**Background**

A kiosk chain sells coffee and cold drinks from closed glass booths. It needs a robot arm with a cup gripper that takes a cup, fills it at the taps and serves it. Each booth already has a cabinet with a controller for up to six 200 V servo axes. We expect to build 200 arms a year.

**Goals**

- Reach 717 mm from the waist axis to the wrist centre, with a payload of 7 kg, gripper included.
- Carry a cup upright between taps and counter, and tip or swirl it in any direction.
- Turn at least 300° at the waist. The main axes reach 300°/s.
- Return to a taught point within ±0.1 mm.
- Grip tapered cups 65 to 95 mm across, weighing up to 0.5 kg full.
- Hold the arm's pose when power fails, and restart without a reference run after six months switched off.
- Offer switched air at 5 bar near the tool, for later grippers.

**Constraints**

- Milk, syrup and daily washing: IP67 for the arm. Gripper and trim are exempt.
- Shoulder and upper arm at most 250 mm wide, to pass between machines.
- At most 35 kg with gripper, trim and full cup, so that two people can install it.
- The booth frame takes four M10 bolts on a 162 mm square. The tool face follows ISO 9409-1-31.5-4-M5.
- Trim hides the foot and its plugs, stays within a 460 mm circle, and comes off with the arm in place.
- No cable or hose may snag on the machines or collect syrup. The wiring lasts five years at 16 hours a day.
- Cost aim: 9,000 dollars for arm and gripper, without the cabinet.

**Design reasoning**

**What 7 kg at full stretch asks**

I put the whole payload at the cup, 245 mm beyond the wrist centre, because later tools may be as long. With the arm level, the cup is 330 + 337 + 245 = 912 mm from the shoulder axis. The payload alone asks 7 × 9.81 × 0.912 = 63 N m. I estimate another 45 N m for the links, so the shoulder must hold about 108 N m. The elbow needs 7 × 9.81 × 0.582 = 40 N m plus about 13 for forearm and wrist. The wrist needs 7 × 9.81 × 0.245 = 17 N m.

The ±0.1 mm rules out ordinary gearing. The cup is 962 mm from the waist axis, where one arc minute of backlash is already 0.28 mm. Even a good planetary gearbox has about that much. All six axes therefore get strain-wave reducers with crossed-roller output bearings.

**Six axes, folded into 250 mm**

A four-axis arm with upright joints would be cheaper, but it can't tip a cup. Three axes place the cup and three turn it, which uses all six of the cabinet's outputs.

The shoulder stands 50 mm ahead of the waist axis and 330 mm up. The upper arm is 330 mm long. The forearm runs 335 mm to the wrist, on a line 35 mm above the elbow. Reach is 50 + 330 + 337 = 717 mm.

Width decides where the shoulder motor goes. Outside the fork, its 87 mm would turn a 226 mm shoulder into 313 mm. I lay it inside the upper arm's barrel, on the joint's own axis, straight into the reducer.

**A load side and a cable side**

The left side of shoulder and elbow carries the reducers. On the right, a 6810 ball bearing runs on a hollow steel sleeve with a 42 mm bore, and the cables pass through it.

One closed casting for each link would be stiffer, but the shoulder motor couldn't be put into the upper arm, nor the upper arm between the fork's cheeks. Both are therefore parted to the right of their middle. Two 6 mm dowels across each seam keep the bearings in line.

**Driving each axis**

The motors turn at up to 6,500 rpm. Rated joint torque is motor torque × ratio × 0.75, or the reducer's limit if that is lower. Motors and reducers are slim specials, reckoned with the ratings of their catalogue sizes; their makers must confirm ratings and cases before release.

- Waist: 400 W, 80:1 with its belt, 72 N m rated and 127 peak, 450°/s. The payload alone has 7 × 0.962² = 6.5 kg m², so a full-stretch start stays below 20 rad/s².
- Shoulder: 600 W, 100:1, 140 N m against 108 needed, 304°/s. The motor gives 1.91 × 100 × 0.75 = 143 N m, but by catalogue the reducer carries a mean torque of 140. An 80:1 reducer of the same size would reach 380°/s, but it carries only 113 N m, and heavier links may ask 114.
- Elbow: 400 W, 66.7:1, 63 N m against 53, 520°/s.
- Forearm roll and wrist pitch: 150 W and 60:1 each, 21 N m against 17.
- Tool flange: 150 W, 30:1, 10.5 N m. That holds 7 kg up to 152 mm off its axis.

The elbow has only 10 N m to spare, so mass must stay close to it. Both wrist motors lie across the forearm, at 170 and 228.5 mm, and drive by belt. Moved out to the wrist centre, two motors of 0.53 kg would add 0.53 × 9.81 × (0.165 + 0.107) = 1.4 N m. The price is a belt, a cross shaft and a 1:1 bevel pair for the last axis.

**Castings for 200 arms**

The links are hollow, curved and full of machined seats. Milling them from solid wastes most of the block. Die casting would need thirteen dies, which 200 arms a year can't repay within the cost aim. I choose sand-cast A356 with link walls of mostly 5 mm and long covers of 3.5 mm, machined at the seats and painted.

Stress is low. Between the elbow's boss and its motor's opening, the upper arm's left ear is a plate 10 mm thick and about 98 mm wide. At the elbow's peak of 127 N m it sees 127,000 / (10 × 98² / 6) = 8 MPa, against about 165 MPa at yield and 60 in fatigue for sand-cast A356-T6.

Repeated pieces also serve the cost. One long cover and one forearm cover each fit both sides, one small motor plate serves three motors, and one small pulley serves four shafts. Flat plates are laser-cut. The gripper's shell and lid are sintered in PA12, which needs no tooling.

**Keeping milk out**

Eleven lip seals close the turning gaps and the fast input shafts. The cast covers and the bottom, rear and tool plates sit on EPDM gaskets, squeezed from 1 to 0.8 mm. Metal seams get liquid gasket. The two cable sleeves and the wrist's right bearing carrier are 420 stainless, hardened and ground where a lip runs.

**Cables that twist instead of hanging outside**

An outside hose pack is easy to replace, but it snags and collects syrup. Inside, the cables must take every joint's turn. Torsion-grade cable allows about 360°/m either way, so I store slack at each of the first four joints:

- Waist: 170° over 491 mm, 346°/m.
- Shoulder: 122.5° over 367 mm, 334°/m.
- Elbow: 140° over 429 mm, 326°/m.
- Forearm roll: 190° over 594 mm, 320°/m.

Acetal tubes shield the bundle inside the two hollow reducers. A steel plate keeps the last coil off its belt. One pale conduit runs outside, to the gripper.

**Power cuts and closed seasons**

Every joint's motor has a spring-applied brake and an absolute encoder. Four AA cells in the base feed the encoders through a small board. At 0.3 mA, cells of about 2,500 mAh last 8,300 hours, or eleven months.

**Holding a soft cup**

A bought electric actuator closes two acetal fingers with 50 N. Silicone pads with a shallow V touch the cup on two lines each. With wet friction of 0.3 they hold 2 × 0.3 × 50 = 30 N, against 4.9 N for a full cup. The pads close to a 58 mm cup and open to 106 mm between their crests.

**Trim that goes on last**

Two acrylic deck halves slide in round the bolted foot and rest on eight spacers. Two ABS collar halves snap into them. Sockets stay below the deck.

**Putting it together, and getting back in**

Fork and waist reducer go into the base first, then upper arm, elbow, forearm and wrist. The right-hand shells close before the harness is threaded through their sleeves. An axis's second cable clip is closed with its slack settled and the joint in mid-range. Belts are reached under covers. The waist belt lies above the bottom plate, so the arm must come off its foot bolts for it. Changing the shoulder or elbow motor is slow: the harness parts at couplers in the upper arm, then sleeves, cheek and shell come off.

**Check against the brief**

- Reach: met, 717 mm.
- Payload: met by these sums, and still to be tested, because the links' share is an estimate. If they come out as far over budget as the whole arm may (32 kg against 28), the shoulder needs 63 + 45 × 32 / 28 = 114 of its 140 N m. The elbow has the thinnest margin: it then needs 40 + 13 × 32 / 28 = 55 of its 63 N m.
- Carrying upright, tipping and swirling: met by the joints, since the wrist pitches at least 110° and the tool flange turns 180° either way. That the gripper's conduit follows so far isn't shown yet. Near the trim and the arm itself, the controller must limit some joints; the shoulder, for example, stops at 135° instead of 145°.
- Waist travel: met, 340°. Speed: met, 304°/s at the slowest main axis, the shoulder.
- Repeatability: to be tested.
- Cups: sizes met, 65 to 95 mm. Holding 0.5 kg rests on the assumed friction, and is to be tested on wet, soft cups.
- Holding at power loss: a brake on every joint's motor, which on five axes holds through a belt. To be tested. Six months off: eleven by estimate, to be tested.
- Air: a three-valve block feeds six M5 ports on the forearm. Met.
- IP67: to be tested.
- Width: met, 226 mm.
- Mass: the budget is 28 kg, but a sum piece by piece comes nearer 32. Both are under 35, but 3 kg is too little to rest on an estimate: not shown until the arm is weighed with gripper, trim and a 0.5 kg cup.
- Foot and tool face: met, with four 11 mm holes on a 162 mm square and four M5 threads on a 31.5 mm circle.
- Trim: partly met. It is 410 mm across and comes off in halves, once their catches are pressed in from below. It hides the foot and its plugs from above, but not from the side, below the deck. A skirt in two halves must close that side and come off first, to free the way to the catches; the cables' way out has to be worked out.
- Wiring: not met. Only the gripper's leads run outside, but their conduit is ribbed and open at its upper end, which collects syrup, and nothing clamps it to the arm, so snagging is to be tested. Five years' life is to be tested too, because the twist figures assume that greased lines share the turn evenly. The conduit must get a smooth skin, closed ends and a clamp on the forearm; how much loop the wrist needs has to be worked out.
- Cost: not costed. Sand casting, repeated pieces and untooled gripper covers serve it, but prices for drives, castings and assembly must be summed against the 9,000 dollars.

Two casting matters stay open. Small voids are possible in the long covers and the forearm, and the machined edges still need breaking by hand. How to feed those castings soundly must be worked out with the foundry before release.

The model that follows still lacks:

- the tamed conduit, which holds up the arm's release;
- the closed trim, which holds up only the trim.

design.py (build123d, millimetres) builds the pieces and their assembly, and ends with product, the parts list, where each made piece names the folder of its shop programs. Its other words: bodies: what moves as one, the first standing still; joins: how the copies of a body hold; joints: a tree, each at 0 in the pose drawn; couples: gears, screws, belts and cables; cables: drawn only; order: each copy with the way it comes from, and how far; show: about six seconds of the product at work; stands: false if it is held, hung or bolted down; mounted: what a wall, door or bench holds; yearly: how many are made in a year; spec: the ratings, loads, sizes and flows of such a product; drives: what moves each axis; tools: tool points with their payload; tolerances: datums, sizes and fits that matter, by piece. Part 1 of 5:

FILE: design.py
"""Barista robot: a sealed six-axis arm (7 kg, 717 mm reach) with collar and cup gripper.

Every link is drawn in its own frame, with the upper arm upright and the forearm level: x forward, y to the robot's left, z up.
"""
import math
from functools import cache
from typing import NamedTuple

from build123d import *


X, Y, Z = Vector(1, 0, 0), Vector(0, 1, 0), Vector(0, 0, 1)
ADD, CUT, KEEP = Mode.ADD, Mode.SUBTRACT, Mode.INTERSECT

# ---------------------------------------------------------------- axes and pose
SHOULDER_X, SHOULDER_Z = 50, 330
UPPER_ARM, ELBOW_OFFSET, FOREARM, FLANGE_X = 330, 35, 335, 80
J3_RANGE, OVERTRAVEL = (-210, 70), 0.5  # the rubber stops of J2 and J3 touch so far past their ranges


def level_wrist(dip, roll):
    """J5 and J6 that keep the gripper level and the cup upright."""
    dip, roll = math.radians(dip), math.radians(roll)
    return -math.degrees(math.atan(math.tan(dip) / math.cos(roll))), -math.degrees(math.asin(math.cos(dip) * math.sin(roll)))


J2, J3, J4 = 24, 46, -22
J5, J6 = level_wrist(J2 + J3, J4)

# ---------------------------------------------------------------- general sizes
WALL, COVER_WALL, DRAFT, LEAD_IN, SPOT_FACE = 5, 3.5, 2, 0.5, 0.5
PLAY = 0.04  # on the diameter of pilots and running parts
PRESS = 0.01  # on the diameter of bearing seats (shafts k5, bores M7)
GASKET, GASKET_GAP = 1, 0.8  # free and squeezed
PITCH = {3: 0.5, 4: 0.7, 5: 0.8, 6: 1.0, 8: 1.25}
CLEARANCE = {3: 3.4, 4: 4.5, 5: 5.5, 6: 6.6, 8: 9}
HEAD = {3: (5.5, 2.5), 4: (7, 3), 5: (8.5, 4), 6: (10, 5), 8: (13, 6)}  # ISO 4762: head and key
COUNTERBORE = {3: 6.5, 4: 8, 5: 10, 6: 11, 8: 15}
SEAM_DOWEL, DOWEL_HOLE = (6, 20), 11  # two across each seam that parts an axis's bearings; depth of their holes
DOWEL_POSITION, DOWEL_SLIP = 0.025, 0.01  # the zone of their holes, which are so much wider (F7) in cheek and shell
ZERO_MARK = (7, 22, 0.6)  # pads for the axes' zero marks: width, length, height
J2_MARK_TURNS, J3_MARK_TURN, J4_MARK_AT = (83, 88), 30, (100, -18)  # round barrel and cheek; round the left elbow hub; under the forearm
CLIP_SIZES, CLIP_BAND = {"Large": (17.8, 15), "Small": (15.4, 15), "Wrist": (12.6, 22)}, (10, 1.1)  # bore on the taped harness, reach; width, thickness

# ---------------------------------------------------------------- base and collar
FOOT, FOOT_HIGH, FOOT_HOLES, FOOT_HOLE = 190, 14, 162, 11  # four M10 bolts
BASE_R, WAIST_R, BASE_TOP, NECK_TOP = 93, 86, 175, 183
BOX_X, BOX_Y, BOX_TOP = -108, 58, 166  # connector box
PANEL_Z, PANEL, PANEL_WINDOW, SHEET = 90, (114, 144), (94, 124), 2
AIR_AT, RELIEF_AT, EARTH_AT, OUTER_EARTH_AT = (-37, 36.5), (-38, 120), (-8, 36), (-20, 36)  # y, z on the rear plate
UNION_D, UNION_LONG, RELIEF_LONG, AIR_BORE = 12, 22, 8, 3  # bulkhead threads M12x1
BOARD, BOARD_HOLES, BOARD_Z, BOARD_THICK, STANDOFF = (60, 40), (50, 30), 120, 1.6, 8
OUTLET_SPOTS, SENSE_SPOT = [(7 * k - 18.5, 14) for k in range(6)], (-20, 0)  # on the board: the first pin of each encoder's outlet, and of the sense header
BATTERY_Y, BATTERY_Z, BATTERY_PAD, BATTERY_POCKET, BATTERY_FLOOR = 95, 87, (90, 116), (68, 90), 78
BOTTOM_R, BOTTOM_Z, BOTTOM_THICK, BOTTOM_SLOT = 88, 7.5, 3, 54
MOTOR_WAY, BOTTOM_TAIL = [(-40, 47.5), (-66, 47.5), (-86.5, 31.5)], [(-40, 53), (-69, 53), (-94.5, 37)]  # half outlines
J1_SEAT_Z, J1_DECK, J1_MOTOR_X, J1_MOTOR_Z = 154, 10, -55, 110
WAIST_STOP_AT, WAIST_BUMPER, WAIST_PIN = (73, 0, BASE_TOP), (9, 8), (6, 20)  # a lug under the fork's skirt meets it at 173 degrees either way
BASE_CLIP_AT, BASE_CLIP_TURN = (-33.5, 65.3, 72), -76
COLLAR_R, COLLAR_Z, COLLAR_HIGH, COLLAR_WALL, COLLAR_SEAM = 136, 92, 82, 3, 114
COLLAR_BORE_R = WAIST_R + 5  # a half lifts past the fork and comes off sideways
DECK_R, DECK_BORE_R, DECK_THICK = 205, 96, 8
PILLARS_AT, DECK_JOINT = (174, 132), 0.2  # two spacers at each corner of the foot; the gap between the deck's halves


class Socket(NamedTuple):
    at: tuple  # y, z on the rear plate
    flange: float
    holes: float
    shell: float
    tail: float
    contact: float
    rings: tuple  # contacts on each circle round the middle one


# MIL-DTL-26482, inserts 24-31 and 20-41
POWER_SOCKET, SIGNAL_SOCKET = Socket((25, 60), 42.9, 34.9, 38.1, 34.9, 1.6, (6, 9, 15)), Socket((-25, 63), 36.5, 29.4, 31.8, 28.6, 1, (8, 14, 18))
SOCKETS, SOCKET_FLANGE, SOCKET_HIGH, SOCKET_TAIL = (POWER_SOCKET, SIGNAL_SOCKET), 2.4, 15, 8

# ---------------------------------------------------------------- shoulder fork
FORK_Z, FORK_FLOOR_Z, FORK_HUB_R, FORK_HUB_TOP = 176, 186, 61, 212
BARREL_R = 62
CHEEK_LEFT, CHEEK_RIGHT = (68, 107), (-82, -116)  # inner and outer faces
CHEEK_EDGES = [(-52, 254), (-120, 196), (-120, 120), (125, 120), (125, 170), (76, 236)]  # x, z below the shoulder's round
CHEEK_BEVEL = 15
FORK_SEAM, CHEEK_SEAM = -30, -99
SEAM_EDGE = 1  # where the cover's seam runs out of the slanted wall, both edges are left so thick
FORK_ROWS = [(176, -86, 86, -86, 86, 0.55, 0.55), (251, -84, 97, -120, 110, 0.6, 0.76), (326, -82, 135, -154, 134, 0.72, 0.84), (401, -80, 200, -188, 158, 0.8, 0.84)]  # z, x0, x1, y0, y1, fullness behind and before
SADDLE_ROWS = [(-100, 206, 30), (-65, 228, 28), (-30, 242, 24), (5, 250, 17), (40, 245, 17), (75, 203, 40), (110, 140, 58), (145, 70, 62)]  # x, floor, corner radius
LUG_X, LUG_Y, LUG_Z, LUG_D, LUG_SEAT, LUG_BLEND = 37, 88, 193, 16, -63, 3
SKIRT_R = (80, 78.5)  # inside, at its rim and under the floor
TONGUE, TONGUE_R, TONGUE_GAP = (56, 45), 6, 0.1  # the hub's tongue in the cheek's floor: half widths at the seam and at the lugs
CHEEK_DOWELS = [(-69, LUG_Z), (69, LUG_Z)]  # x, z
PLATE_D, PLATE_THICK, PLATE_Y, PLATE_CIRCLE, GREASE_PLUG_Z = 88, 6, 103, 74, 26
CHEEK_SCREWS = [(12, 371), (88, 371), (92, 288), (-34, 278), (14, 222)]  # x, z
CHEEK_TIES = [(-22, 233), (28, 236)]  # x, z
CHEEK_BOSS, CHEEK_RIB = 14, 8  # depth of the cover's bosses; width of the rib from the lowest one to the slanted wall
STOP_AT, STOP_PLATE, STOP_SCREWS = (28, 4, 250), (26, 32, 3), (17, 22)
BUFFER_WAIST, BUFFER_PADS = (12, 4), [(-21, 15, 14.6, -13), (17.5, 8, 7.5, 50)]  # width, thickness; each pad's x, length, height and lean
BUFFER_ANVIL = (-24, 12, 9.5)  # the fork's rib under the rear pad: x, length and height
PLATE_SPIGOT, J2_ACCESS = (60, 1.5), 14  # the hole leads the grease to the reducer and a key to the motor shaft's screw
CHEEK_CLIP_AT, CHEEK_CLIP_TURN, CHEEK_EARTH_AT = (6, -90.3, 275), 26, (60, -94, 276)
LUG_THICK = 0.8  # of the earth terminals

# ---------------------------------------------------------------- upper arm
BARREL_Y, ARM_SEAM, TRUNK_BLEND = (-81, 67), -46, 8
LOBE, LOBE_R, EAR_R = (-14, 155), 51, 48  # the long covers' lower and upper rounds
EAR_IN, EAR_FLOOR, EAR_OUT, LONG_COVER, LONG_COVER_EDGE = 67, 77, 85, 24, 20
TRUNK_ROWS = [(12, -58, 51, -71, 59, 20), (43, -60, 49, -70, 57, 22), (74, -61, 46, -70, 56, 23), (105, -62, 44, -75, 65, 24), (136, -63, 41, -81, 79, 18), (167, -63, 39, -82, 82, 11), (198, -63, 38, -82, 82, 11), (229, -63, 38, -82, 82, 11)]  # z, x0, x1, y0, y1, corner radius
CROTCH = ((-63, 178), (42, 224))  # rear and front edge, x, z
SCOOP, SCOOP_R = ((51, 48), (4, 232)), 80  # its deepest line, x, z
SCOOP_WALL = 4  # in front of the J3 motor
ARM_TIES = [(0, -52), (-52, 0), (52, 0), (-52, 92), (30, 92), (-52, 140)]  # x, z
ARM_DOWELS, HARNESS_WINDOW = [(-13, -50), (31, 118)], (28, 8)  # x, z; radius, and its centres above and below the lobe's
J2_SEAT_Y, J2_MOTOR_Y, J3_SEAT_Y = 50, 37, 75
J3_MOTOR_X, J3_MOTOR_TURN, MOTOR_ROOM = -16, 110, 3.5  # the cored walls stay 2.5 and more off the motor over its whole shift
MOTOR_WASHER = (5.3, 15, 2)  # DIN 7349, over the J3 motor's wide holes
STOP_RIB = (53, 66, 9)  # the elbow bumper's stop on the left ear: radii and height
SLEEVE_D, SLEEVE_BORE, SLEEVE_LONG, SLEEVE_FLANGE, SLEEVE_CIRCLE = 50, 42, 22, (68, 3), 60
JOURNAL_O_RING, JOURNAL_GROOVE = (47.5, 1.5), (47.7, 2, 4)  # in both sleeves and the wrist bush, squeezed 22%: root, width, middle under the flange
ARM_CLIP_AT, ARM_CLIP_ROOT = (-29, -55, 129), (-56, 118)  # the clip on J2's moving side, on a bridge from the shell's rear wall; reached through the window
EAR_CLIP_AT, EAR_CLIP_TURN = (8, -EAR_OUT, 238), 0  # by the front wall, beside J3's spiral of harness
COUPLER_PLATE_AT, COUPLER_PLATE, COUPLER_CORNER = (-10.9, -EAR_FLOOR, 194), (86, 25.5, 1.5), (7, 11)  # where the harness parts under the right long cover
COUPLER_FOOT, COUPLER_BEND, COUPLER_GAP, COUPLER_TAIL = (9, 20, 15), 1.5, 0.1, 9  # width, length, screw; inside radius; round a housing; its end above the plate
HOSE_AT, HOSE_UNION = (-22, 9), (8, 10, -22, 12)  # thread, across flats, both ends
J3_BELT_SPAN = 176.1  # for a belt of 510
BARREL_PLUG_Y, BARREL_PLUG_TURN, BARREL_PLUG = 58, 68, (6, 8)


class Coupler(NamedTuple):
    """A mated pair of latched, polarised crimp housings with two rows of contacts; one snaps into the coupler plate."""
    at: tuple  # across the plate, above the ear's floor
    poles: int
    pitch: float
    size: tuple  # wide, high, long
    lines: int  # cables side by side
    rating: str


# Three sizes, so that no plug fits another's socket. Each motor takes three columns of the power coupler, which carries nothing else
COUPLERS = {"Power": Coupler((9, 8.4), 18, 4.2, (41, 11.6, 33), 3, "600 V 9 A"),
            "Harness": Coupler((14.5, 20), 24, 3, (37, 7, 25), 3, "250 V 5 A"),  # the three encoders
            "Tool": Coupler((-23.5, 20), 10, 3, (16, 7, 25), 2, "250 V 5 A")}

# ---------------------------------------------------------------- elbow
ELBOW_R, ELBOW_Y, ELBOW_HUB_Y, ELBOW_FRONT, CAP_SEAM, ARM_HALF = 50, 53, 66, 93, -30, 47
ELBOW_TOP, ELBOW_BOTTOM = ELBOW_OFFSET + ARM_HALF, -53
CAP_ROWS = [(-30, 52, -53, 81, 7), (-48, 49, -52, 59, 10), (-64, 42, -45, 33, 15), (-74, 32, -33, 10, 15), (-77, 21, -23, -3, 8)]  # x, half width, z0, z1, corner radius
CAP_ROOM_ROWS = [(-30, 48, -49, 75, 4), (-47, 45, -48, 54, 7), (-62, 38, -41, 29, 12), (-70, 29, -31, 8, 12), (-73, 19, -21, -5, 6)]
CAP_SCREWS = [(-45, 54), (45, 54), (-44, -46), (44, -46)]  # y, z
BUMPER_AT, BUMPER, STOP_PIN = (58, ELBOW_Y + 1, 14), (12, 11), (8, 24)
CAP_SEAT_Y, CAP_LAND = (-52, 35), (8, 54)  # between the hubs; depth and half height of the gasket's land round the left hub
GUARD_X, GUARD_THICK, GUARD_HOLE = 11, 3, 22  # the plate between the harness's coil and the J4 belt: rear face, thickness, hole for the harness
GUARD_EDGES = [(-37, 15), (-17, 15), (-13, 20), (6, 17), (9, 10), (25, 10), (25, 57), (36, 57), (36, 74), (-37, 74)]  # y, z; the notch passes the J4 motor's socket
GUARD_SCREWS, GUARD_DOWELS, GUARD_DOWEL = [(-20, 57), (29, 66)], [(-20, 68), (21, 68)], (3, 8)  # y, z; the dowels end flush with the plate
GUARD_BOSSES = [(*GUARD_SCREWS[0], 5), (25, 68, 9)]  # y, z, radius; they hang from the roof
ELBOW_CLIP_AT, ELBOW_CLIP_TURN = (GUARD_X, -16, 42), 60
ELBOW_TIE_AT, ELBOW_TIE_D = (0, -40.5, 21), 15.4  # below that clip, round the harness and the two leads of the J4 motor
HUB_PLUG_Y, HUB_PLUG_TURN, HUB_PLUG = 57, -62, (4, 5)
J3_WALL_Y, J4_SEAT_X, J4_WALL, J4_MOTOR_AT = 28, 58, 9, (6, -9, -15)
J3_OUT_TURN, J4_MOTOR_TURN = 60, 10
ELBOW_WEB_TOP = 21  # of the web from the J3 reducer's well to the J4 wall

# ---------------------------------------------------------------- forearm and wrist
FORE_REAR, FORE_KNEE, FORE_Y, PRONG_R, PRONGS = 94, 220, 44, 41, (-33, 36)
RAMP_X, RAMP_TIP_X, RAMP_BLEND, FORE_COVER, FORE_COVER_SEAT = 254, 288, 4, 11, 4.5
NAME_PANEL, HUB_DISC = (155, 33, 28), (19, 0.5)  # on the covers: rear centre, rear and front radius; radius and height of the round on the J5 axis
FORE_SCREWS = [(102, 40), (102, -40), (220, 40), (220, -40), (335, 35), (335, -35), (370, 0)]  # x, z
J5_MOTOR_X, J6_MOTOR_X, WRIST_MOTOR_Y, WRIST_BELT_Y = 228.5, 170, 28, 42.5
PULLEY_RELIEF = (42, 0.5)  # milled inside the covers over each pulley: diameter and depth
TOOL_PLATE_X, TOOL_PLATE, TOOL_PLUG_AT, DATA_PLUG_AT = 198, (58, 54), (209, 2), (184, 0)
TOOL_PAD = (64, 60)  # the machined top runs on past the knee, under the whole tool gasket
AIR_PORTS, EXHAUST = [(x, y) for x in (120, 136, 152) for y in (4, 16)], (136, -8)
FORE_ROOF, VALVE_X, VALVE_Y = 8, (114.5, 157.5), (-13, 22)
FORE_CLIP_AT = (114, 7.4, -22)
BUSH_FLANGE, BUSH_LONG, BUSH_TRACK, INPUT_CAP_LONG = (66, 2), 11.7, (45.5, 3.2), 7  # the bearing carriers in the prongs; bore and length under the right one's seal track
CARRIER_Y, CARRIER_FLATS, CARRIER_GAP = 42, 60, 0.25  # their outer faces; the flanges' flats leave 3.2 of wall and gasket land beside the covers' screws
BELT_WAY = (48, 41.5)  # the belts' channel in each prong: width and floor
WRIST_Y, WRIST_STEP, WRIST_R, WRIST_DRUM_R, NOSE_X = (-32, 35), 6, 34, 40, 48
WRIST_SEAM = (19, 1, 0.5)
CARTRIDGE_Y, CARTRIDGE_D, CARTRIDGE_PILOT, CARTRIDGE_CIRCLE = -25, 46, 32, 39
MITRE_TEETH, MITRE_MODULE, MITRE_BACK, MITRE_SCREW, SHAFT_D = 20, 1, 20, 16, 8
TOOL_D, TOOL_BORE, TOOL_CIRCLE, TOOL_DOWEL = 40, 20, 31.5, 5  # ISO 9409-1-31.5-4-M5
NOSE_RING, NOSE_LIP = 10, 1
NOSE_PILOT = (47, 2)  # on the J6 reducer, h6 in the nose ring's H7

# ---------------------------------------------------------------- gripper and cup
ADAPTER_D, ADAPTER_X = 70, (76, 102)
SHELL_X, SHELL_Y, SHELL_Z, SHELL_WALL, ACTUATOR_Z = (102, 190), 61, 21, 3, 16
JAW_Y, JAW_X, JAW_TAB, JAW_STROKE, PINION_R = 45, (191, 199), (31, 41), (-12, 15), 5
FINGER_HIGH, FINGER_TIP, FINGER_IN, FINGER_OUT, FINGER_EDGE, PAD, PAD_STUD = 28, 268, 46, 57, 4, (42, 24), (16, 8)
PAD_HEAD, PAD_PEG = (19, 11, 3), (4, 4, 8.5)  # the barb at the stud's end; the key peg's diameter, length and height
PAD_VEE, PAD_CREST, PAD_RAMP = 15, 14, 30  # the hollow's slope and half length, and the slope of the ramps beyond it
CONDUIT_D, CONDUIT_WAY = 11, {"forearm": [(197, -74, 38), (212, -96, -100), (392, -100, -116)], "hand": [(0, -80, -64), (66, -69, -14)]}
CUP_X, CUP_TOP, CUP_HIGH, CUP_D = 245, 24, 100, (62, 88)


# ---------------------------------------------------------------- bought drive units
class Servo(NamedTuple):
    watts: int
    side: float
    lengths: tuple  # stator, brake, encoder
    pilot: float
    circle: float
    screw: int
    shaft: tuple  # diameter, length
    grams: tuple  # stator, rotor, brake, encoder


class Reducer(NamedTuple):
    body: float
    flange: float
    step: float  # where the flange ends or begins
    length: float
    spline: float
    fixed: tuple  # circle, count, screw
    output: tuple
    hub: tuple  # input: diameter, bore, how far it stands out, screw circle
    grams: tuple  # circular spline, flexspline, wave generator
    mouth: float = 1  # where the gear begins behind the seat


class Belt(NamedTuple):
    pitch: float
    width: float
    back: float
    pulley: float  # width with its rim
    rim: float
    groove: tuple  # depth, radius of its floor, radius at the tips
    cord: float  # pitch line above the tips


class Key(NamedTuple):
    """A square parallel key, DIN 6885 A: P9 in the shaft, JS9 in the hub."""
    size: str
    wide: float
    long: float
    in_shaft: float
    in_hub: float


# Servos, reducers and lip seals are taken as slim specials, built for the arm. Their ratings are those of the catalogue size
# that they are named by; their cases, shafts and hole circles are estimates, and the reducers' teeth are left out
SERVO_600 = Servo(600, 80, (50, 20, 17), 70, 90, 5, (14, 28), (1050, 380, 330, 70))
SERVO_400 = Servo(400, 60, (58, 24, 18), 50, 70, 5, (14, 30), (720, 260, 250, 60))
SERVO_150 = Servo(150, 50, (36, 16, 14), 30, 50, 3, (SHAFT_D, 22), (290, 95, 110, 35))
J1_UNIT = Reducer(85, 110, 22, 44, 64, (75, 8, 5), (98, 8, 5), (42, 29, 14, 35.5), (720, 900, 400))
J2_UNIT = Reducer(85, 107, 12, 38, 64, (96, 8, 5), (48, 8, 6), (26, 14, 0, 0), (860, 400, 190))
J3_UNIT = J2_UNIT._replace(flange=80, step=15, fixed=(72, 8, 4), output=(44, 8, 6), hub=(15, 12, 11, 0), grams=(600, 400, 210))  # J2's gear and bearing, in a case without the flange
J4_UNIT = Reducer(60, 75, 20, 38, 43, (51, 8, 4), (68, 8, 3), (32, 19, 14, 26), (310, 330, 190))
J5_UNIT = Reducer(70, 65, 6, 18, 50, (58, 8, 3), (23.5, 8, 4), (12.5, 10, 6.5, 0), (200, 125, 85), 4)
J6_UNIT = Reducer(62, 62, 8, 18, 44, (54, 4, 3), (32, 8, 3), (12, 0, 18, 0), (175, 100, 95))
OUTPUT_PROUD, PILOT_DEEP, J6_HUB = 3, 2, 10
J2_GENERATOR = 19  # its length on the motor shaft, which leaves 2 to the output hub
# The input shafts of J3, J5 and J6 are located by their outer bearing, whose rings are pressed in with retaining compound.
# The pilot bearing at the other end slides in the output hub (G6) against a wave washer, which takes up 0.3 either way.
PILOTED = {"J3": J3_UNIT, "J5": J5_UNIT, "J6": J6_UNIT}
WAVE_WASHER, WAVE_GAP, WAVE_FREE = (12, 15.8, 0.2), 0.8, 1.5  # bore, outside, strip; fitted and free height
HTD5, HTD3 = Belt(5, 10, 1.7, 14, 1.5, (2.16, 1.56, 0.5), 0.57), Belt(3, 6, 1.2, 8.5, 1, (1.28, 0.91, 0.3), 0.38)  # grooves for HTD 5M and 3M belts
GROOVE_FLARE = 7  # degrees a flank
KEYS, KEY_INSET = {14: Key("Large", 5, 12, 3, 2.3), 10: Key("Medium", 3, 12, 1.8, 1.4), 8: Key("Small", 2, 8, 1.2, 1)}, 0.8  # by shaft; from the shaft's end
INPUT_SHAFTS = {J3_UNIT: (10, HTD5.pulley), J5_UNIT: (SHAFT_D, HTD3.pulley)}  # wave generators on two bearings of their own: the pulley's seat
TEETH = {"J1": (25, 40), "J3": (27, 36), "J4": (30, 36), "J5": (30, 36), "J6": (30, 30)}  # on the motor, and driven
J4_PULLEY_HUB = 16
WAIST_PLATE, WAIST_PLATE_SLOTS = (60, 92, 4), [(x, y) for x in (-2, 20) for y in (-39, 39)]
WRIST_PLATE, WRIST_PLATE_SLOTS, SLOT_TRAVEL = (50, 70, 3), [(0, -31), (0, 31)], 3
BEARINGS = {"6810": (50, 65, 7, 55), "6805": (25, 37, 7, 28.8), "6901": (12, 24, 6, 15.8), "6800": (10, 19, 5, 12.9),
            "688": (8, 16, 5, 10.6), "628": (8, 24, 8, 13.1)}  # bore, outside, width, inner ring
SEALS = {"J1": (110, 125, 6), "J2": (85, 100, 6), "J3": (80, 90, 5), "J4": (75, 85, 5), "J5": (65, 73, 4), "J6": (40, 46, 4), "Sleeve": (50, 65, 5),
         "J3 input": (12, 20, 4), "J5 input": (10, 16, 4), "Wrist": (50, 58, 4)}

BASE = Rot(0, 0, 90)
UPPER = BASE * Pos(SHOULDER_X, 0, SHOULDER_Z) * Rot(0, J2, 0)
ELBOW = UPPER * Pos(0, 0, UPPER_ARM) * Rot(0, J3, 0)
FORE = ELBOW * Pos(0, 0, ELBOW_OFFSET) * Rot(J4, 0, 0)
WRIST = FORE * Pos(FOREARM, 0, 0) * Rot(0, J5, 0)
HAND = WRIST * Rot(J6, 0, 0)
FRAME = {"base": BASE, "J1 input": BASE, "fork": BASE, "upper arm": UPPER, "J2 motor": UPPER, "J3 input": UPPER, "elbow": ELBOW, "J4 input": ELBOW,
         "forearm": FORE, "J5 input": FORE, "wrist": WRIST, "hand": HAND, "left jaw": HAND, "right jaw": HAND}


def seat(at, way, x_dir=None):
    """The plane that a part sits on; its z is the part's axis."""
    return Plane(origin=at, z_dir=way, x_dir=x_dir or (Y if abs(way.X) else X))


J3_MOTOR_SIDE = Vector(math.sin(math.radians(J3_MOTOR_TURN)), 0, -math.cos(math.radians(J3_MOTOR_TURN)))
J4_MOTOR_SIDE = Z.rotate(Axis.X, -J4_MOTOR_TURN)
EAR_WAY = Vector(-LOBE[0], 0, UPPER_ARM - LOBE[1]).normalized()
EAR_SPAN = math.dist(LOBE, (0, UPPER_ARM))
J1_SEAT, J1_MOTOR = seat((0, 0, J1_SEAT_Z), Z), seat((J1_MOTOR_X, 0, J1_MOTOR_Z), Z)
J2_SEAT, J2_MOTOR = seat((0, J2_SEAT_Y, 0), Y), seat((0, J2_MOTOR_Y, 0), Y, -X)
J3_SEAT, J3_MOTOR = seat((0, J3_SEAT_Y, UPPER_ARM), -Y), seat((J3_MOTOR_X, EAR_IN, UPPER_ARM - math.sqrt(J3_BELT_SPAN ** 2 - J3_MOTOR_X ** 2)), Y, J3_MOTOR_SIDE)
J4_SEAT, J4_MOTOR = seat((J4_SEAT_X, 0, ELBOW_OFFSET), X), seat(J4_MOTOR_AT, X, J4_MOTOR_SIDE)
J5_SEAT, J5_MOTOR = seat((FOREARM, PRONGS[1], 0), -Y, Z), seat((J5_MOTOR_X, WRIST_MOTOR_Y, 0), Y, -X)
J6_SEAT, J6_MOTOR = seat((NOSE_X, 0, 0), X, Z), seat((J6_MOTOR_X, -WRIST_MOTOR_Y, 0), -Y, -X)
# The same seats, seen from the link that each output turns
J2_OUT, J3_OUT = seat((SHOULDER_X, J2_SEAT_Y, SHOULDER_Z), Y), seat((0, J3_SEAT_Y, 0), -Y, X.rotate(Axis.Y, J3_OUT_TURN))
J4_OUT, J5_OUT = seat((J4_SEAT_X, 0, 0), X), seat((0, PRONGS[1], 0), -Y)
J1_PULLEY = seat(J1_SEAT.offset(-J1_UNIT.hub[2]).origin, -Z)
J3_PULLEY = seat(J3_SEAT.offset(-J3_UNIT.hub[2]).origin, Y)
J4_PULLEY = seat(J4_SEAT.offset(-J4_UNIT.hub[2]).origin, -X)
J5_PULLEY = seat(J5_SEAT.offset(-J5_UNIT.hub[2]).origin, Y, Z)
J2_SLEEVE = seat((SHOULDER_X, BARREL_Y[0] - 10, SHOULDER_Z), -Y)
J3_SLEEVE = seat((0, -ELBOW_HUB_Y - 10, UPPER_ARM), -Y)
CARTRIDGE = seat((0, CARTRIDGE_Y, 0), -Y)
INPUT_CAP, WRIST_BUSH = (seat((FOREARM, s * (CARRIER_Y - BUSH_FLANGE[1]), 0), Y * s, Z) for s in (1, -1))
ROUND_PLATE = seat((SHOULDER_X, PLATE_Y, SHOULDER_Z), Y, Z)
BUFFER_BED = seat(STOP_AT, Z).offset(-BUFFER_WAIST[1])
REAR_PANEL = seat((BOX_X - GASKET_GAP, 0, PANEL_Z), -X, -Y)
BOARD_SEAT = seat((REAR_PANEL.origin.X - SHEET + STANDOFF, 0, BOARD_Z), X)
BATTERY_LID, BATTERY_SEAT = seat((0, BATTERY_Y + GASKET_GAP, BATTERY_Z), Y), seat((0, BATTERY_FLOOR, BATTERY_Z + 10), Y)
LONG_COVERS = [seat((LOBE[0], s * (EAR_OUT + GASKET_GAP), LOBE[1]), Y * s, EAR_WAY) for s in (1, -1)]
FORE_COVERS = [seat((0, s * (FORE_Y + GASKET_GAP), 0), Y * s) for s in (1, -1)]
TOOL_PANEL = seat((TOOL_PLATE_X, 0, ARM_HALF + GASKET_GAP), Z)
VALVE_SEAT, BOTTOM_SEAT = seat((0, 0, ARM_HALF - FORE_ROOF - GASKET_GAP), Z), seat((0, 0, BOTTOM_Z - GASKET_GAP), -Z)
CHEEK_RIM, CAP_RIM = seat((0, CHEEK_SEAM - GASKET_GAP, 0), -Y), seat((CAP_SEAM - GASKET_GAP, 0, 0), -X, -Y)
GUARD_SEAT = seat((GUARD_X, 0, 0), X)
CLIPS = {"base": seat(BASE_CLIP_AT, -Z, X.rotate(Axis.Z, BASE_CLIP_TURN)), "cheek": seat(CHEEK_CLIP_AT, -Y, X.rotate(Axis.Y, CHEEK_CLIP_TURN)),
         "arm": seat(ARM_CLIP_AT, Y).offset(-2 * CLIP_BAND[1]),  # its loop hangs beside the bridge
         "ear": seat(EAR_CLIP_AT, -Y, X.rotate(Axis.Y, EAR_CLIP_TURN)), "elbow": seat(ELBOW_CLIP_AT, -X, Z.rotate(Axis.X, ELBOW_CLIP_TURN)), "forearm": seat(FORE_CLIP_AT, -Y, Z)}
COUPLER_SEAT = seat(COUPLER_PLATE_AT, EAR_WAY, EAR_WAY.cross(Y))
COUPLER_FEET = seat((0, COUPLER_PLATE[2], COUPLER_FOOT[2]), Y)
EARTH_LUGS = [seat((REAR_PANEL.origin.X, *EARTH_AT), X), seat(CHEEK_EARTH_AT, -Y, -X)]
BARREL_PORT = seat((0, BARREL_PLUG_Y, 0), Z.rotate(Axis.Y, BARREL_PLUG_TURN)).offset(J2_UNIT.flange / 2 + BARREL_PLUG[1])
HUB_PORT = seat((0, HUB_PLUG_Y, 0), Z.rotate(Axis.Y, HUB_PLUG_TURN)).offset(ELBOW_R)
FLANGE_SEAT = J6_SEAT.offset(J6_UNIT.length)
LONG_COVER_SCREWS = [(6 - LOBE_R, 0), (0, LOBE_R - 6), (0, 6 - LOBE_R), (EAR_SPAN, EAR_R - 6), (EAR_SPAN, 6 - EAR_R), (EAR_SPAN + EAR_R - 6, 0)]


# ---------------------------------------------------------------- screwed joints
class Bolts(NamedTuple):
    """Socket cap screws (class 12.9, set with thread lock) whose heads bear on a plane; they pass through grip and are sunk by so much."""
    body: str
    plane: Plane
    spots: list
    d: int
    length: int
    grip: float
    sunk: float = 0
    wide: float = 0  # a wider counterbore than the standard one

    def places(self):
        return [self.plane.location * Pos(*spot) for spot in self.spots]


def ring(circle, count):
    return [(circle / 2 * math.cos(a), circle / 2 * math.sin(a)) for a in (math.tau * (k + 0.5) / count for k in range(count))]


def corners(wide, high):
    return [(u * wide / 2, v * high / 2) for u, v in ((1, 1), (-1, 1), (-1, -1), (1, -1))]


def both_sides(half):
    return [*half, *((x, -y) for x, y in reversed(half))]


def circle_of(body, plane, pattern, *sizes):
    return Bolts(body, plane, ring(*pattern[:2]), pattern[2], *sizes)


def motor_bolts(body, plane, servo, length, grip, sunk=0):
    return Bolts(body, plane.offset(grip), ring(servo.circle, 4), servo.screw, length, grip, sunk)


def from_right(y):
    return seat((0, y, 0), -Y)


def seam_dowels(spots, y):
    return [seat((x, y, z), Y) for x, z in spots]


def clip_screw(body, place):
    return Bolts(body, CLIPS[place].offset(2 * CLIP_BAND[1]), [(0, 0)], 3, 6, 2 * CLIP_BAND[1])


# The plates' screws stand 38 apart at most, so that the plates bow under 0.03 on their gaskets
PANEL_SCREWS = [((PANEL[0] - 10) * (u / 3 - 0.5), (PANEL[1] - 10) * (v / 4 - 0.5)) for u in range(4) for v in range(5) if u in (0, 3) or v in (0, 4)]
BOTTOM_SCREWS = [*both_sides([*(tuple((X * (BOTTOM_R - 5)).rotate(Axis.Z, turn))[:2] for turn in range(12, 140, 25)), (-90.5, 33)]), (-90.5, 0)]
BATTERY_SCREWS = corners(BATTERY_PAD[0] - 14, BATTERY_PAD[1] - 12)
PILLAR_SPOTS = [*corners(*PILLARS_AT), *corners(*PILLARS_AT[::-1])]
PANEL_FACE = REAR_PANEL.origin.X - SHEET
SOCKET_BACK = PANEL_FACE + SOCKET_TAIL
DOWELS = {"fork": seam_dowels(CHEEK_DOWELS, FORK_SEAM), "upper arm": seam_dowels(ARM_DOWELS, ARM_SEAM)}
J3_MOTOR_SEATS = motor_bolts("upper arm", J3_MOTOR, SERVO_400, 20, 9, 1)._replace(wide=MOTOR_WASHER[1] + SLOT_TRAVEL)  # under the washers
BOLTS = {
    "bottom": Bolts("base", BOTTOM_SEAT.offset(BOTTOM_THICK), BOTTOM_SCREWS, 3, 10, BOTTOM_THICK + GASKET_GAP),
    "panel": Bolts("base", REAR_PANEL.offset(SHEET), PANEL_SCREWS, 4, 10, SHEET + GASKET_GAP),
    "board": Bolts("base", BOARD_SEAT.offset(BOARD_THICK), corners(*BOARD_HOLES), 3, 6, BOARD_THICK),
    "holder": Bolts("base", BATTERY_SEAT.offset(2), [(0, 31), (0, -31)], 3, 8, 2),
    "battery": Bolts("base", BATTERY_LID.offset(3), BATTERY_SCREWS, 4, 10, 3 + GASKET_GAP, 10),
    "deck": Bolts("base", seat((0, 0, COLLAR_Z), Z), PILLAR_SPOTS, 4, 16, DECK_THICK),
    "base clip": clip_screw("base", "base"),
    "J1 fixed": circle_of("base", seat((0, 0, J1_SEAT_Z - J1_DECK + 3), -Z), J1_UNIT.fixed, 16, J1_DECK - 3, 4),
    "J1 output": circle_of("fork", seat((0, 0, J1_SEAT_Z + J1_UNIT.step), -Z), J1_UNIT.output, 30, J1_UNIT.length - J1_UNIT.step),
    "J1 pulley": Bolts("J1 input", J1_PULLEY.offset(HTD5.pulley), ring(J1_UNIT.hub[3], 4), 3, 20, HTD5.pulley),
    "J1 motor": motor_bolts("base", J1_MOTOR, SERVO_400, 12, WAIST_PLATE[2]),
    "J1 plate": Bolts("base", seat(J1_MOTOR.origin, -Z), WAIST_PLATE_SLOTS, 4, 12, WAIST_PLATE[2]),
    "lug plugs": Bolts("fork", seat((0, LUG_Y, LUG_Z), Y), [(LUG_X, 0), (-LUG_X, 0)], 6, 10, 0),
    "cheek lugs": Bolts("fork", seat((0, 1 - LUG_Y, LUG_Z), -Y), [(LUG_X, 0), (-LUG_X, 0)], 6, 35, LUG_Y - 1 + LUG_SEAT, 8),
    "cheek ties": Bolts("fork", from_right(FORK_SEAM - 12), CHEEK_TIES, 4, 20, 12, 3),
    "cheek cover": Bolts("fork", from_right(CHEEK_SEAM - 4), CHEEK_SCREWS, 4, 10, 4, 14, 10),
    "cheek clip": clip_screw("fork", "cheek"),
    "earth": Bolts("fork", EARTH_LUGS[1].offset(LUG_THICK), [(0, 0)], 4, 6, LUG_THICK),
    "stop": Bolts("fork", seat(STOP_AT, Z).offset(STOP_PLATE[2]), corners(*STOP_SCREWS), 3, 8, STOP_PLATE[2]),
    "round plate": Bolts("fork", ROUND_PLATE.offset(2), ring(PLATE_CIRCLE, 4), 4, 8, 2, 4, 9),
    "grease plug": Bolts("fork", ROUND_PLATE.offset(3), [(GREASE_PLUG_Z, 0)], 4, 4, 0, 3, 10),
    "J2 output": circle_of("fork", J2_OUT.offset(J2_UNIT.length + 7), J2_UNIT.output, 16, 7),
    "J2 sleeve": Bolts("fork", J2_SLEEVE.offset(SLEEVE_FLANGE[1]), ring(SLEEVE_CIRCLE, 4), 3, 8, SLEEVE_FLANGE[1]),
    "J2 fixed": circle_of("upper arm", J2_SEAT.offset(J2_UNIT.step), J2_UNIT.fixed, 20, J2_UNIT.step),
    "J2 motor": motor_bolts("upper arm", J2_MOTOR, SERVO_600, 16, 7, 6),
    "J2 shaft": Bolts("J2 motor", J2_SEAT.offset(J2_GENERATOR), [(0, 0)], 5, 12, J2_SEAT_Y + J2_GENERATOR - J2_MOTOR_Y - SERVO_600.shaft[1]),
    "arm ties": Bolts("upper arm", from_right(ARM_SEAM - 12), ARM_TIES, 4, 20, 12, 30),
    "J3 motor": motor_bolts("upper arm", J3_MOTOR, SERVO_400, J3_MOTOR_SEATS.length, J3_MOTOR_SEATS.grip + MOTOR_WASHER[2]),
    "J3 fixed": circle_of("upper arm", seat((0, EAR_OUT - 4, UPPER_ARM), Y), J3_UNIT.fixed, 12, EAR_OUT - 4 - J3_SEAT_Y, 4),
    "J3 sleeve": Bolts("upper arm", J3_SLEEVE.offset(SLEEVE_FLANGE[1]), ring(SLEEVE_CIRCLE, 4), 3, 8, SLEEVE_FLANGE[1]),
    "arm clip": Bolts("upper arm", seat(CLIPS["arm"].origin, -Y), [(0, 0)], 3, 8, 2 * CLIP_BAND[1]),
    "ear clip": clip_screw("upper arm", "ear"),
    "couplers": Bolts("upper arm", Plane(COUPLER_SEAT.location * COUPLER_FEET.location), [(s * (COUPLER_PLATE[0] - COUPLER_FOOT[0]) / 2, 0) for s in (1, -1)], 3, 6, COUPLER_PLATE[2]),
    "left long cover": Bolts("upper arm", LONG_COVERS[0].offset(9), LONG_COVER_SCREWS, 4, 16, 9 + GASKET_GAP, 16, 9),
    "right long cover": Bolts("upper arm", LONG_COVERS[1].offset(9), LONG_COVER_SCREWS, 4, 16, 9 + GASKET_GAP, 16, 9),
    "J3 output": Bolts("elbow", J3_OUT.offset(J3_UNIT.length + 4), ring(*J3_UNIT.output[:2])[1:], J3_UNIT.output[2], 12, 4, 8),  # the J4 motor's ledge hides the eighth
    "J4 fixed": circle_of("elbow", seat((J4_SEAT_X - J4_WALL + 1, 0, ELBOW_OFFSET), -X), J4_UNIT.fixed, 16, J4_WALL - 1, 2),
    "J4 pulley": Bolts("J4 input", J4_PULLEY.offset(J4_PULLEY_HUB + HTD3.pulley), ring(J4_UNIT.hub[3], 4), 3, 30, J4_PULLEY_HUB + HTD3.pulley),
    "J4 motor": motor_bolts("elbow", J4_MOTOR, SERVO_150, 8, WRIST_PLATE[2]),
    "J4 plate": Bolts("elbow", seat(J4_MOTOR_AT, -X, J4_MOTOR_SIDE), WRIST_PLATE_SLOTS, 4, 10, WRIST_PLATE[2]),
    "cap": Bolts("elbow", seat((CAP_SEAM - 6, 0, 0), -X, -Y), CAP_SCREWS, 3, 12, 6, 40),
    "guard plate": Bolts("elbow", seat(GUARD_SEAT.origin, -X, -Y), [(-y, z) for y, z in GUARD_SCREWS], 3, 8, GUARD_THICK),
    "elbow clip": clip_screw("elbow", "elbow"),
    "bracket plugs": Bolts("elbow", seat((0, 0, ELBOW_TOP), Z), [(78, 41), (78, -41), (J4_SEAT_X - 4, 0)], 4, 4, 0),
    "J4 output": circle_of("forearm", seat((J4_SEAT_X + J4_UNIT.step, 0, 0), -X), J4_UNIT.output, 25, J4_UNIT.length - J4_UNIT.step),
    "J5 motor": motor_bolts("forearm", J5_MOTOR, SERVO_150, 8, WRIST_PLATE[2]),
    "J6 motor": motor_bolts("forearm", J6_MOTOR, SERVO_150, 8, WRIST_PLATE[2]),
    "J5 plate": Bolts("forearm", J5_MOTOR.offset(WRIST_PLATE[2]), WRIST_PLATE_SLOTS, 4, 10, WRIST_PLATE[2]),
    "J6 plate": Bolts("forearm", J6_MOTOR.offset(WRIST_PLATE[2]), WRIST_PLATE_SLOTS, 4, 10, WRIST_PLATE[2]),
    "J5 fixed": circle_of("forearm", INPUT_CAP.offset(BUSH_FLANGE[1]), J5_UNIT.fixed, 12, CARRIER_Y - PRONGS[1]),
    "wrist bush": Bolts("forearm", WRIST_BUSH.offset(BUSH_FLANGE[1]), ring(J5_UNIT.fixed[0], 4), 3, 6, BUSH_FLANGE[1]),
    "forearm clip": clip_screw("forearm", "forearm"),
    "forearm plug": Bolts("forearm", seat((FORE_SCREWS[0][0], 0, -ARM_HALF), -Z), [(0, 0)], 4, 4, 0),
    "tool plate": Bolts("forearm", TOOL_PANEL.offset(SHEET), corners(TOOL_PLATE[0] - 9, TOOL_PLATE[1] - 9), 3, 8, SHEET + GASKET_GAP),

    "valves": Bolts("forearm", seat((0, 0, ARM_HALF - 3), Z), [(120, -8), (152, -8), (128, 10), (144, 10)], 3, 10, FORE_ROOF - 3 + GASKET_GAP, 3),
    "left fore cover": Bolts("forearm", FORE_COVERS[0].offset(FORE_COVER_SEAT), FORE_SCREWS, 3, 10, FORE_COVER_SEAT + GASKET_GAP, 8, 6.5),  # blind holes, each ringed by the gasket
    "right fore cover": Bolts("forearm", FORE_COVERS[1].offset(FORE_COVER_SEAT), FORE_SCREWS, 3, 10, FORE_COVER_SEAT + GASKET_GAP, 8, 6.5),
    "J5 output": circle_of("wrist", J5_OUT.offset(J5_UNIT.length + 2.5), J5_UNIT.output, 8, 2.5, 3.5),
    "cartridge": Bolts("wrist", CARTRIDGE.offset(3), ring(CARTRIDGE_CIRCLE, 4), 3, 8, 3),
    "J6 fixed": circle_of("wrist", J6_SEAT.offset(20), J6_UNIT.fixed, 25, 20, 5, 6),
    "J6 output": circle_of("hand", FLANGE_SEAT.offset(10.5), J6_UNIT.output, 16, 10.5, 3.5, 5.8),
    "adapter": Bolts("hand", seat((FLANGE_X + 9, 0, 0), X, Z), ring(TOOL_CIRCLE, 4), 5, 16, 9, 13),
    "actuator": Bolts("hand", seat((ADAPTER_X[1] + 10, 0, 0), X), [(26, 0), (-26, 0)], 5, 20, 10, 80),
    "shell": Bolts("hand", seat((150, 0, ACTUATOR_Z + 2), Z), [(0, 0)], 3, 8, 2, 3),
    "shell lid": Bolts("hand", seat((116, 0, -ACTUATOR_Z - 2), -Z), [(0, 19), (0, -19)], 3, 8, 2, 3),
    "left finger": Bolts("left jaw", seat((JAW_X[1] + 3, JAW_Y - 5, 0), X), [(0, 7), (0, -7)], 3, 8, 3, 8),
    "right finger": Bolts("right jaw", seat((JAW_X[1] + 3, 5 - JAW_Y, 0), X), [(0, 7), (0, -7)], 3, 8, 3, 8),
}
PILLAR_STUDS = Bolts("base", seat((0, 0, FOOT_HIGH), Z), PILLAR_SPOTS, 4, 8, 0)


# ---------------------------------------------------------------- machined seats
class Bore(NamedTuple):
    """A stepped bore from its mouth inward: (diameter, depth) for each step, with True where it is a fit."""
    at: tuple
    way: Vector
    steps: list


def seal_step(name):
    return SEALS[name][1], SEALS[name][2], True


SUPPORT_STEPS = [(BEARINGS["6810"][1] - PRESS, BEARINGS["6810"][2] + SEALS["Sleeve"][2], True), (60, 20)]
J1_FACE_Z, J2_FACE_Y = J1_SEAT_Z + J1_UNIT.length, J2_SEAT_Y + J2_UNIT.length
J3_FACE_Y, J4_FACE_X, J5_FACE_Y = J3_SEAT_Y - J3_UNIT.length, J4_SEAT_X + J4_UNIT.length, PRONGS[1] - J5_UNIT.length
J1_TUBE, J4_TUBE, FORE_BULKHEAD = (27, 23, 92), (17, 14, 94), 108  # guard tubes: outside, bore, length
CARRIER_POCKET = FORE_Y - CARRIER_Y + BUSH_FLANGE[1]
PRONG_BORES = [Bore((FOREARM, s * FORE_Y, 0), Y * s, [(CARRIER_FLATS - 4, CARRIER_POCKET), (J5_UNIT.spline + PLAY, FORE_Y - abs(y) + 3.5, True)])
               for s, y in ((1, PRONGS[1]), (-1, PRONGS[0]))]  # bored in line
BORES = {
    "base": [Bore((0, 0, NECK_TOP), Z, [seal_step("J1"), (118, NECK_TOP - J1_SEAT_Z - 3), (J1_UNIT.body, NECK_TOP - J1_SEAT_Z, True), (58, NECK_TOP - J1_SEAT_Z + J1_DECK + 2)]),
             Bore((0, 0, 0), -Z, [(2 * BOTTOM_R + 1, BOTTOM_Z)])],
    "fork": [Bore((0, 0, FORK_FLOOR_Z), -Z, [(J1_UNIT.flange, J1_FACE_Z - FORK_FLOOR_Z, True), (J1_TUBE[0] + 6, J1_FACE_Z - FORK_FLOOR_Z + 2), (J1_TUBE[0], FORK_HUB_TOP - FORK_FLOOR_Z + 2, True)]),
             Bore((SHOULDER_X, CHEEK_LEFT[0], SHOULDER_Z), -Y, [seal_step("J2"), (J2_UNIT.body + 4, J2_FACE_Y - PILOT_DEEP - CHEEK_LEFT[0]), (J2_UNIT.spline, J2_FACE_Y - CHEEK_LEFT[0], True)]),
             Bore((SHOULDER_X, CHEEK_LEFT[1], SHOULDER_Z), Y, [(PLATE_D + 1, CHEEK_LEFT[1] - PLATE_Y), (65, CHEEK_LEFT[1] - PLATE_Y + 1.2), (PLATE_SPIGOT[0], CHEEK_LEFT[1] - J2_FACE_Y - 7)])],
    "cheek": [Bore(J2_SLEEVE.offset(1).origin, -Y, [(SLEEVE_FLANGE[0] + 2, 1), (SLEEVE_D + PLAY, 12, True)])],
    "upper arm": [Bore((0, BARREL_Y[1], 0), Y, [(J2_UNIT.flange, BARREL_Y[1] - J2_SEAT_Y, True), (SERVO_600.pilot, BARREL_Y[1] - J2_MOTOR_Y + 3, True)]),
                  Bore(J3_MOTOR.offset(EAR_FLOOR - EAR_IN).origin, Y, [(SERVO_400.pilot + SLOT_TRAVEL, 13)]),
                  Bore((0, EAR_IN, UPPER_ARM), -Y, [(J3_UNIT.flange, J3_SEAT_Y - EAR_IN, True), (BEARINGS["6901"][1] - PRESS, J3_SEAT_Y - EAR_IN + BEARINGS["6901"][2], True),
                                                    (SEALS["J3 input"][1] - 1, EAR_OUT - EAR_IN + 2)]),
                  Bore((0, EAR_OUT, UPPER_ARM), Y, [(SEALS["J3 input"][1], SEALS["J3 input"][2] + 2, True)])],
    "arm shell": [Bore((0, BARREL_Y[0], 0), -Y, SUPPORT_STEPS),
                  Bore(J3_SLEEVE.offset(1).origin, -Y, [(SLEEVE_FLANGE[0] + 2, 1), (SLEEVE_D + PLAY, 12, True)])],
    "elbow": [Bore((0, ELBOW_HUB_Y, 0), Y, [seal_step("J3"), (J3_UNIT.body + 3, ELBOW_HUB_Y - J3_FACE_Y - PILOT_DEEP), (J3_UNIT.spline, ELBOW_HUB_Y - J3_FACE_Y, True)]),
              Bore((0, -ELBOW_HUB_Y, 0), -Y, [SUPPORT_STEPS[0], (60, 13), (56, 20)]),
              Bore((ELBOW_FRONT, 0, ELBOW_OFFSET), X, [seal_step("J4"), (J4_UNIT.flange + 4, ELBOW_FRONT - J4_SEAT_X - PILOT_DEEP), (J4_UNIT.body, ELBOW_FRONT - J4_SEAT_X, True), (36, ELBOW_FRONT - J4_SEAT_X + J4_WALL + 2)])],
    "forearm": [Bore((FORE_REAR, 0, 0), -X, [(J4_UNIT.flange, J4_FACE_X - FORE_REAR, True), (J4_TUBE[0] + 6, J4_FACE_X - FORE_REAR + 2), (J4_TUBE[0], FORE_BULKHEAD - FORE_REAR + 2, True)]),
                *PRONG_BORES, Bore((*TOOL_PLUG_AT, ARM_HALF), Z, [(20, 10)]), Bore((*DATA_PLUG_AT, ARM_HALF), Z, [(16, 10)])],
    "wrist": [Bore((0, WRIST_Y[1], 0), Y, [seal_step("J5"), (J5_UNIT.body + 1.5, WRIST_Y[1] - J5_FACE_Y - PILOT_DEEP), (J5_UNIT.spline, WRIST_Y[1] - J5_FACE_Y, True)]),
              Bore((0, WRIST_Y[0], 0), -Y, [seal_step("Wrist"), (CARTRIDGE_D + 1, CARTRIDGE_Y - WRIST_Y[0]), (CARTRIDGE_PILOT, J5_FACE_Y - 6 - WRIST_Y[0], True)]),
              Bore((NOSE_X, 0, 0), X, [(BEARINGS["628"][1] - PRESS, J6_UNIT.hub[2] + BEARINGS["628"][2], True), (22, NOSE_X - 8)])],
}
TAPPED = {
    "base": ["bottom", "panel", "holder", "battery", "J1 plate", "base clip"],
    "fork": ["J1 output", "lug plugs", "cheek lugs", "cheek ties", "stop", "round plate"],
    "cheek": ["cheek cover", "earth", "J2 sleeve", "cheek clip"],
    "upper arm": ["J2 fixed", "arm ties", "left long cover"],
    "arm shell": ["J3 sleeve", "arm clip", "ear clip", "couplers", "right long cover"],
    "elbow": ["J4 plate", "cap", "bracket plugs", "guard plate"],
    "forearm": ["J4 output", "J5 plate", "J6 plate", "wrist bush", "forearm clip", "forearm plug", "tool plate", "left fore cover", "right fore cover"],
    "wrist": ["cartridge", "J6 fixed"],
}
CLEARED = {
    "base": ["J1 fixed"], "fork": ["J2 output"], "cheek": ["cheek lugs", "cheek ties"], "upper arm": ["J2 motor", "J3 fixed"],
    "arm shell": ["arm ties"], "elbow": ["J3 output", "J4 fixed"], "forearm": ["J5 fixed", "valves"], "wrist": ["J5 output"],
}
J3_MOTOR_HOLE = 6.6  # the J3 motor shifts in its holes to tension the belt
BATTERY_LEAD_HOLE, BATTERY_LEAD = 8, seat((22, BATTERY_FLOOR, 52), Y)


# ================================================================ features that many pieces share
def rod(at, way, d, length, mode=ADD):
    add(Solid.make_cylinder(d / 2, length, seat(at, way)), mode=mode)


def block(xs, ys, zs, mode=ADD):
    add(Solid.make_box(*(abs(b - a) for a, b in (xs, ys, zs)), Plane((min(xs), min(ys), min(zs)))), mode=mode)


def across(sketch, y0, y1, mode=ADD):
    """Extrudes a side view (x, z) from y0 to y1."""
    extrude(from_right(max(y0, y1)) * sketch, abs(y1 - y0), dir=-Y, mode=mode)


def outline(points, radius=0):
    with BuildSketch() as sketch:
        with BuildLine():
            Polyline(*points, close=True)
        make_face()
        if radius:
            fillet(sketch.vertices(), radius)
    face = sketch.face()
    return face if face.normal_at().Z > 0 else -face


def turned(profile, mode=ADD):
    """Revolves (radius, z) points about z."""
    revolve(Plane.XZ * outline(profile), Axis.Z, mode=mode)


def tube_profile(bore, outside, z0, z1):
    return [(bore / 2, z0), (outside / 2, z0), (outside / 2, z1), (bore / 2, z1)]


def drill(spots, d, z0, z1, plane=Plane.XY):
    add([Solid.make_cylinder(d / 2, abs(z1 - z0)).moved(plane.location * Pos(*spot, min(z0, z1))) for spot in spots], mode=CUT)


def thread_depths(bolts):
    """Below the heads: where the thread ends, and where its core hole ends."""
    return bolts.length + 1.5 * PITCH[bolts.d], bolts.length + 3.2 * PITCH[bolts.d]


def cutters(profile, spots, plane):
    cutter = Solid.revolve(Plane.XZ * outline(profile), 360, Axis.Z)
    return [cutter.moved(plane.location * Pos(*spot)) for spot in spots]


def tapped_holes(bolts, plane=None):
    (thread, core), r, minor = thread_depths(bolts), bolts.d / 2, (bolts.d - PITCH[bolts.d]) / 2
    return cutters([(0, -bolts.grip), (r, -bolts.grip), (r, -thread), (minor, -thread), (minor, -core), (0, -core)], bolts.spots, plane or bolts.plane)


def screw_holes(bolts, plane=None):
    r, head = CLEARANCE[bolts.d] / 2, (bolts.wide or COUNTERBORE[bolts.d]) / 2
    top = [(head, 0), (head, bolts.sunk), (0, bolts.sunk)] if bolts.sunk else [(0, 0)]
    return cutters([(0, -bolts.grip), (r, -bolts.grip), (r, 0), *top], bolts.spots, plane or bolts.plane)


def tap(bolts, plane=None):
    add(tapped_holes(bolts, plane), mode=CUT)


def clear(bolts, plane=None):
    add(screw_holes(bolts, plane), mode=CUT)


def stepped_bore(spec):
    profile, top = [(0, 0.2)], 0.2
    for d, depth, *fit in spec.steps:
        mouth = min(top, 0)
        profile += [(d / 2 + LEAD_IN + top - mouth, top), (d / 2, mouth - LEAD_IN)] if fit else [(d / 2, top)]
        profile.append((d / 2, top := -depth))
    return cutters([*profile, (0, top)], [(0, 0)], seat(spec.at, spec.way))[0]


def machine(name):
    """The seats, tapped holes and screw holes of a casting."""
    add([*map(stepped_bore, BORES[name]),
         *(hole for key in TAPPED[name] for hole in tapped_holes(BOLTS[key])),
         *(hole for key in CLEARED[name] for hole in screw_holes(BOLTS[key]))], mode=CUT)


def dowel_holes(body, slip=0):
    for plane in DOWELS[body]:
        drill([(0, 0)], SEAM_DOWEL[0] + slip, -DOWEL_HOLE, DOWEL_HOLE, plane)


def zero_mark(centre, radius, y, turn):
    """The pad of a zero mark on a round of shoulder or elbow, from y toward the left."""
    wide, long, high = ZERO_MARK
    arc = math.degrees(long / radius)
    section = outline([(radius - 2, y), (radius + high, y), (radius + high, y + wide), (radius - 2, y + wide)])
    revolve(Pos(*centre) * Rot(0, turn - 90 - arc / 2, 0) * section, Axis(centre, Y), arc)


def jacking_spots(circle):
    """Two threads between a flange's screws, which push it off its bearing."""
    return ring(circle, 8)[::4]


def lobes(a, ra, b, rb):
    """Two circles and their outer tangents."""
    heading, spread = math.atan2(b[1] - a[1], b[0] - a[0]), math.acos((ra - rb) / math.dist(a, b))

    def on(centre, r, turn):
        return centre[0] + r * math.cos(heading + turn), centre[1] + r * math.sin(heading + turn)

    with BuildSketch() as sketch:
        with BuildLine():
            ThreePointArc(on(a, ra, spread), on(a, ra, math.pi), on(a, ra, -spread))
            Line(on(a, ra, -spread), on(b, rb, -spread))
            ThreePointArc(on(b, rb, -spread), on(b, rb, 0), on(b, rb, spread))
            Line(on(b, rb, spread), on(a, ra, spread))
        make_face()
    return sketch.face()


def inset(face, by):
    return Face(face.outer_wire().offset_2d(-by)) if by else face


def full_section(z, x0, x1, y0, y1, behind, before, wall):
    """A level section between an ellipse (fullness 0.55) and a rectangle."""
    tips = [Vector(x1 - wall, 0, z), Vector(0, y1 - 1.1 * wall, z), Vector(x0 + wall, 0, z), Vector(0, y0 + 1.1 * wall, z)]
    quarters = []
    for a, b in zip(tips, tips[1:] + tips[:1]):
        corner, fullness = a + b - Z * z, before if a.X + b.X > 0 else behind
        quarters.append(Edge.make_bezier(a, a + (corner - a) * fullness, b + (corner - b) * fullness, b))
    return Face(Wire(quarters))


# ================================================================ base
@cache
def cast_base():
    with BuildPart() as room:
        turned([(0, -1), (BOTTOM_R - 10, -1), (BOTTOM_R - 10, FOOT_HIGH + 3), (BASE_R - WALL - 1, FOOT_HIGH + 12), (WAIST_R - WALL + 1, J1_SEAT_Z - J1_DECK), (0, J1_SEAT_Z - J1_DECK)])
        block((BOX_X + 12, -40), (WALL - BOX_Y, BOX_Y - WALL), (FOOT_HIGH + 6, J1_SEAT_Z - J1_DECK))
        extrude(Plane.XY.offset(-1) * outline(both_sides(MOTOR_WAY)), FOOT_HIGH + 7)
        rod((0, 0, BASE_TOP - WALL - 1), -Z, 2 * (WAIST_R - WALL - 1), 30)
        block((BOX_X + 12, -55), (WALL - BOX_Y, BOX_Y - WALL), (PANEL_Z, BOX_TOP - WALL))
        rod((0, 0, J1_SEAT_Z - J1_DECK), Z, 130, 40, CUT)  # the reducer's well
        block((-BATTERY_PAD[0] / 2, BATTERY_PAD[0] / 2), (BATTERY_FLOOR - WALL, BATTERY_Y), (BATTERY_Z - BATTERY_PAD[1] / 2, BATTERY_Z + BATTERY_PAD[1] / 2 - 3), CUT)
        for place in BOLTS["holder"].places():
            rod(place.position, -Y, 10, 14, CUT)
        extrude(Plane.XY.offset(BASE_TOP) * lobes((60, 0), 8, (WAIST_R, 0), 8), -WAIST_PIN[1], mode=CUT)  # under the stop pin
        extrude(Plane.XY.offset(BASE_CLIP_AT[2]) * lobes(BASE_CLIP_AT[:2], 6, (BASE_CLIP_AT[0], BATTERY_FLOOR), 8), 9, mode=CUT)
        for side in (1, -1):  # rails for the motor plate
            block((J1_MOTOR_X - 9, J1_MOTOR_X + 27), (side * 34, side * 44), (J1_MOTOR_Z + WAIST_PLATE[2], BASE_TOP), CUT)
    with BuildPart() as base:
        with BuildSketch():
            Rectangle(FOOT, FOOT)
            chamfer(vertices(), 6)
        extrude(amount=FOOT_HIGH)
        turned([(0, FOOT_HIGH), (BASE_R, FOOT_HIGH), (WAIST_R, BASE_TOP), (68, BASE_TOP), (67, NECK_TOP), (0, NECK_TOP)])
        with BuildSketch(seat((BOX_X, 0, (BOX_TOP + 8) / 2), X)):
            RectangleRounded(2 * BOX_Y, BOX_TOP - 8, 5)
        extrude(amount=60)
        with BuildSketch(seat((0, BATTERY_Y, BATTERY_Z), -Y)):
            RectangleRounded(*BATTERY_PAD, 6)
        extrude(amount=25)
        add(room.part, mode=CUT)
        with BuildSketch(seat((BOX_X, 0, PANEL_Z), X)):
            RectangleRounded(*PANEL_WINDOW, 6)
        extrude(amount=14, mode=CUT)
        with BuildSketch(seat((0, BATTERY_Y, BATTERY_Z), -Y)):
            RectangleRounded(*BATTERY_POCKET, 4)
        extrude(amount=BATTERY_Y - BATTERY_FLOOR, mode=CUT)
    return base.part


def make_base():
    with BuildPart() as base:
        add(cast_base())
        machine("base")
        tap(PILLAR_STUDS)
        rod(WAIST_STOP_AT, -Z, WAIST_PIN[0], WAIST_PIN[1] - WAIST_BUMPER[1] + 1, CUT)
        drill(corners(FOOT_HOLES, FOOT_HOLES), FOOT_HOLE, 0, FOOT_HIGH)
        rod(BATTERY_LEAD.origin, -Y, BATTERY_LEAD_HOLE, WALL + 1, CUT)
        block((-FOOT / 2, J1_MOTOR_X), (-BOTTOM_SLOT, BOTTOM_SLOT), (0, BOTTOM_Z), CUT)
    return base.part


def with_tail(radius, tail):
    with BuildSketch() as sketch:
        Circle(radius)
        add(outline(both_sides(tail), 3))
    return sketch.face()
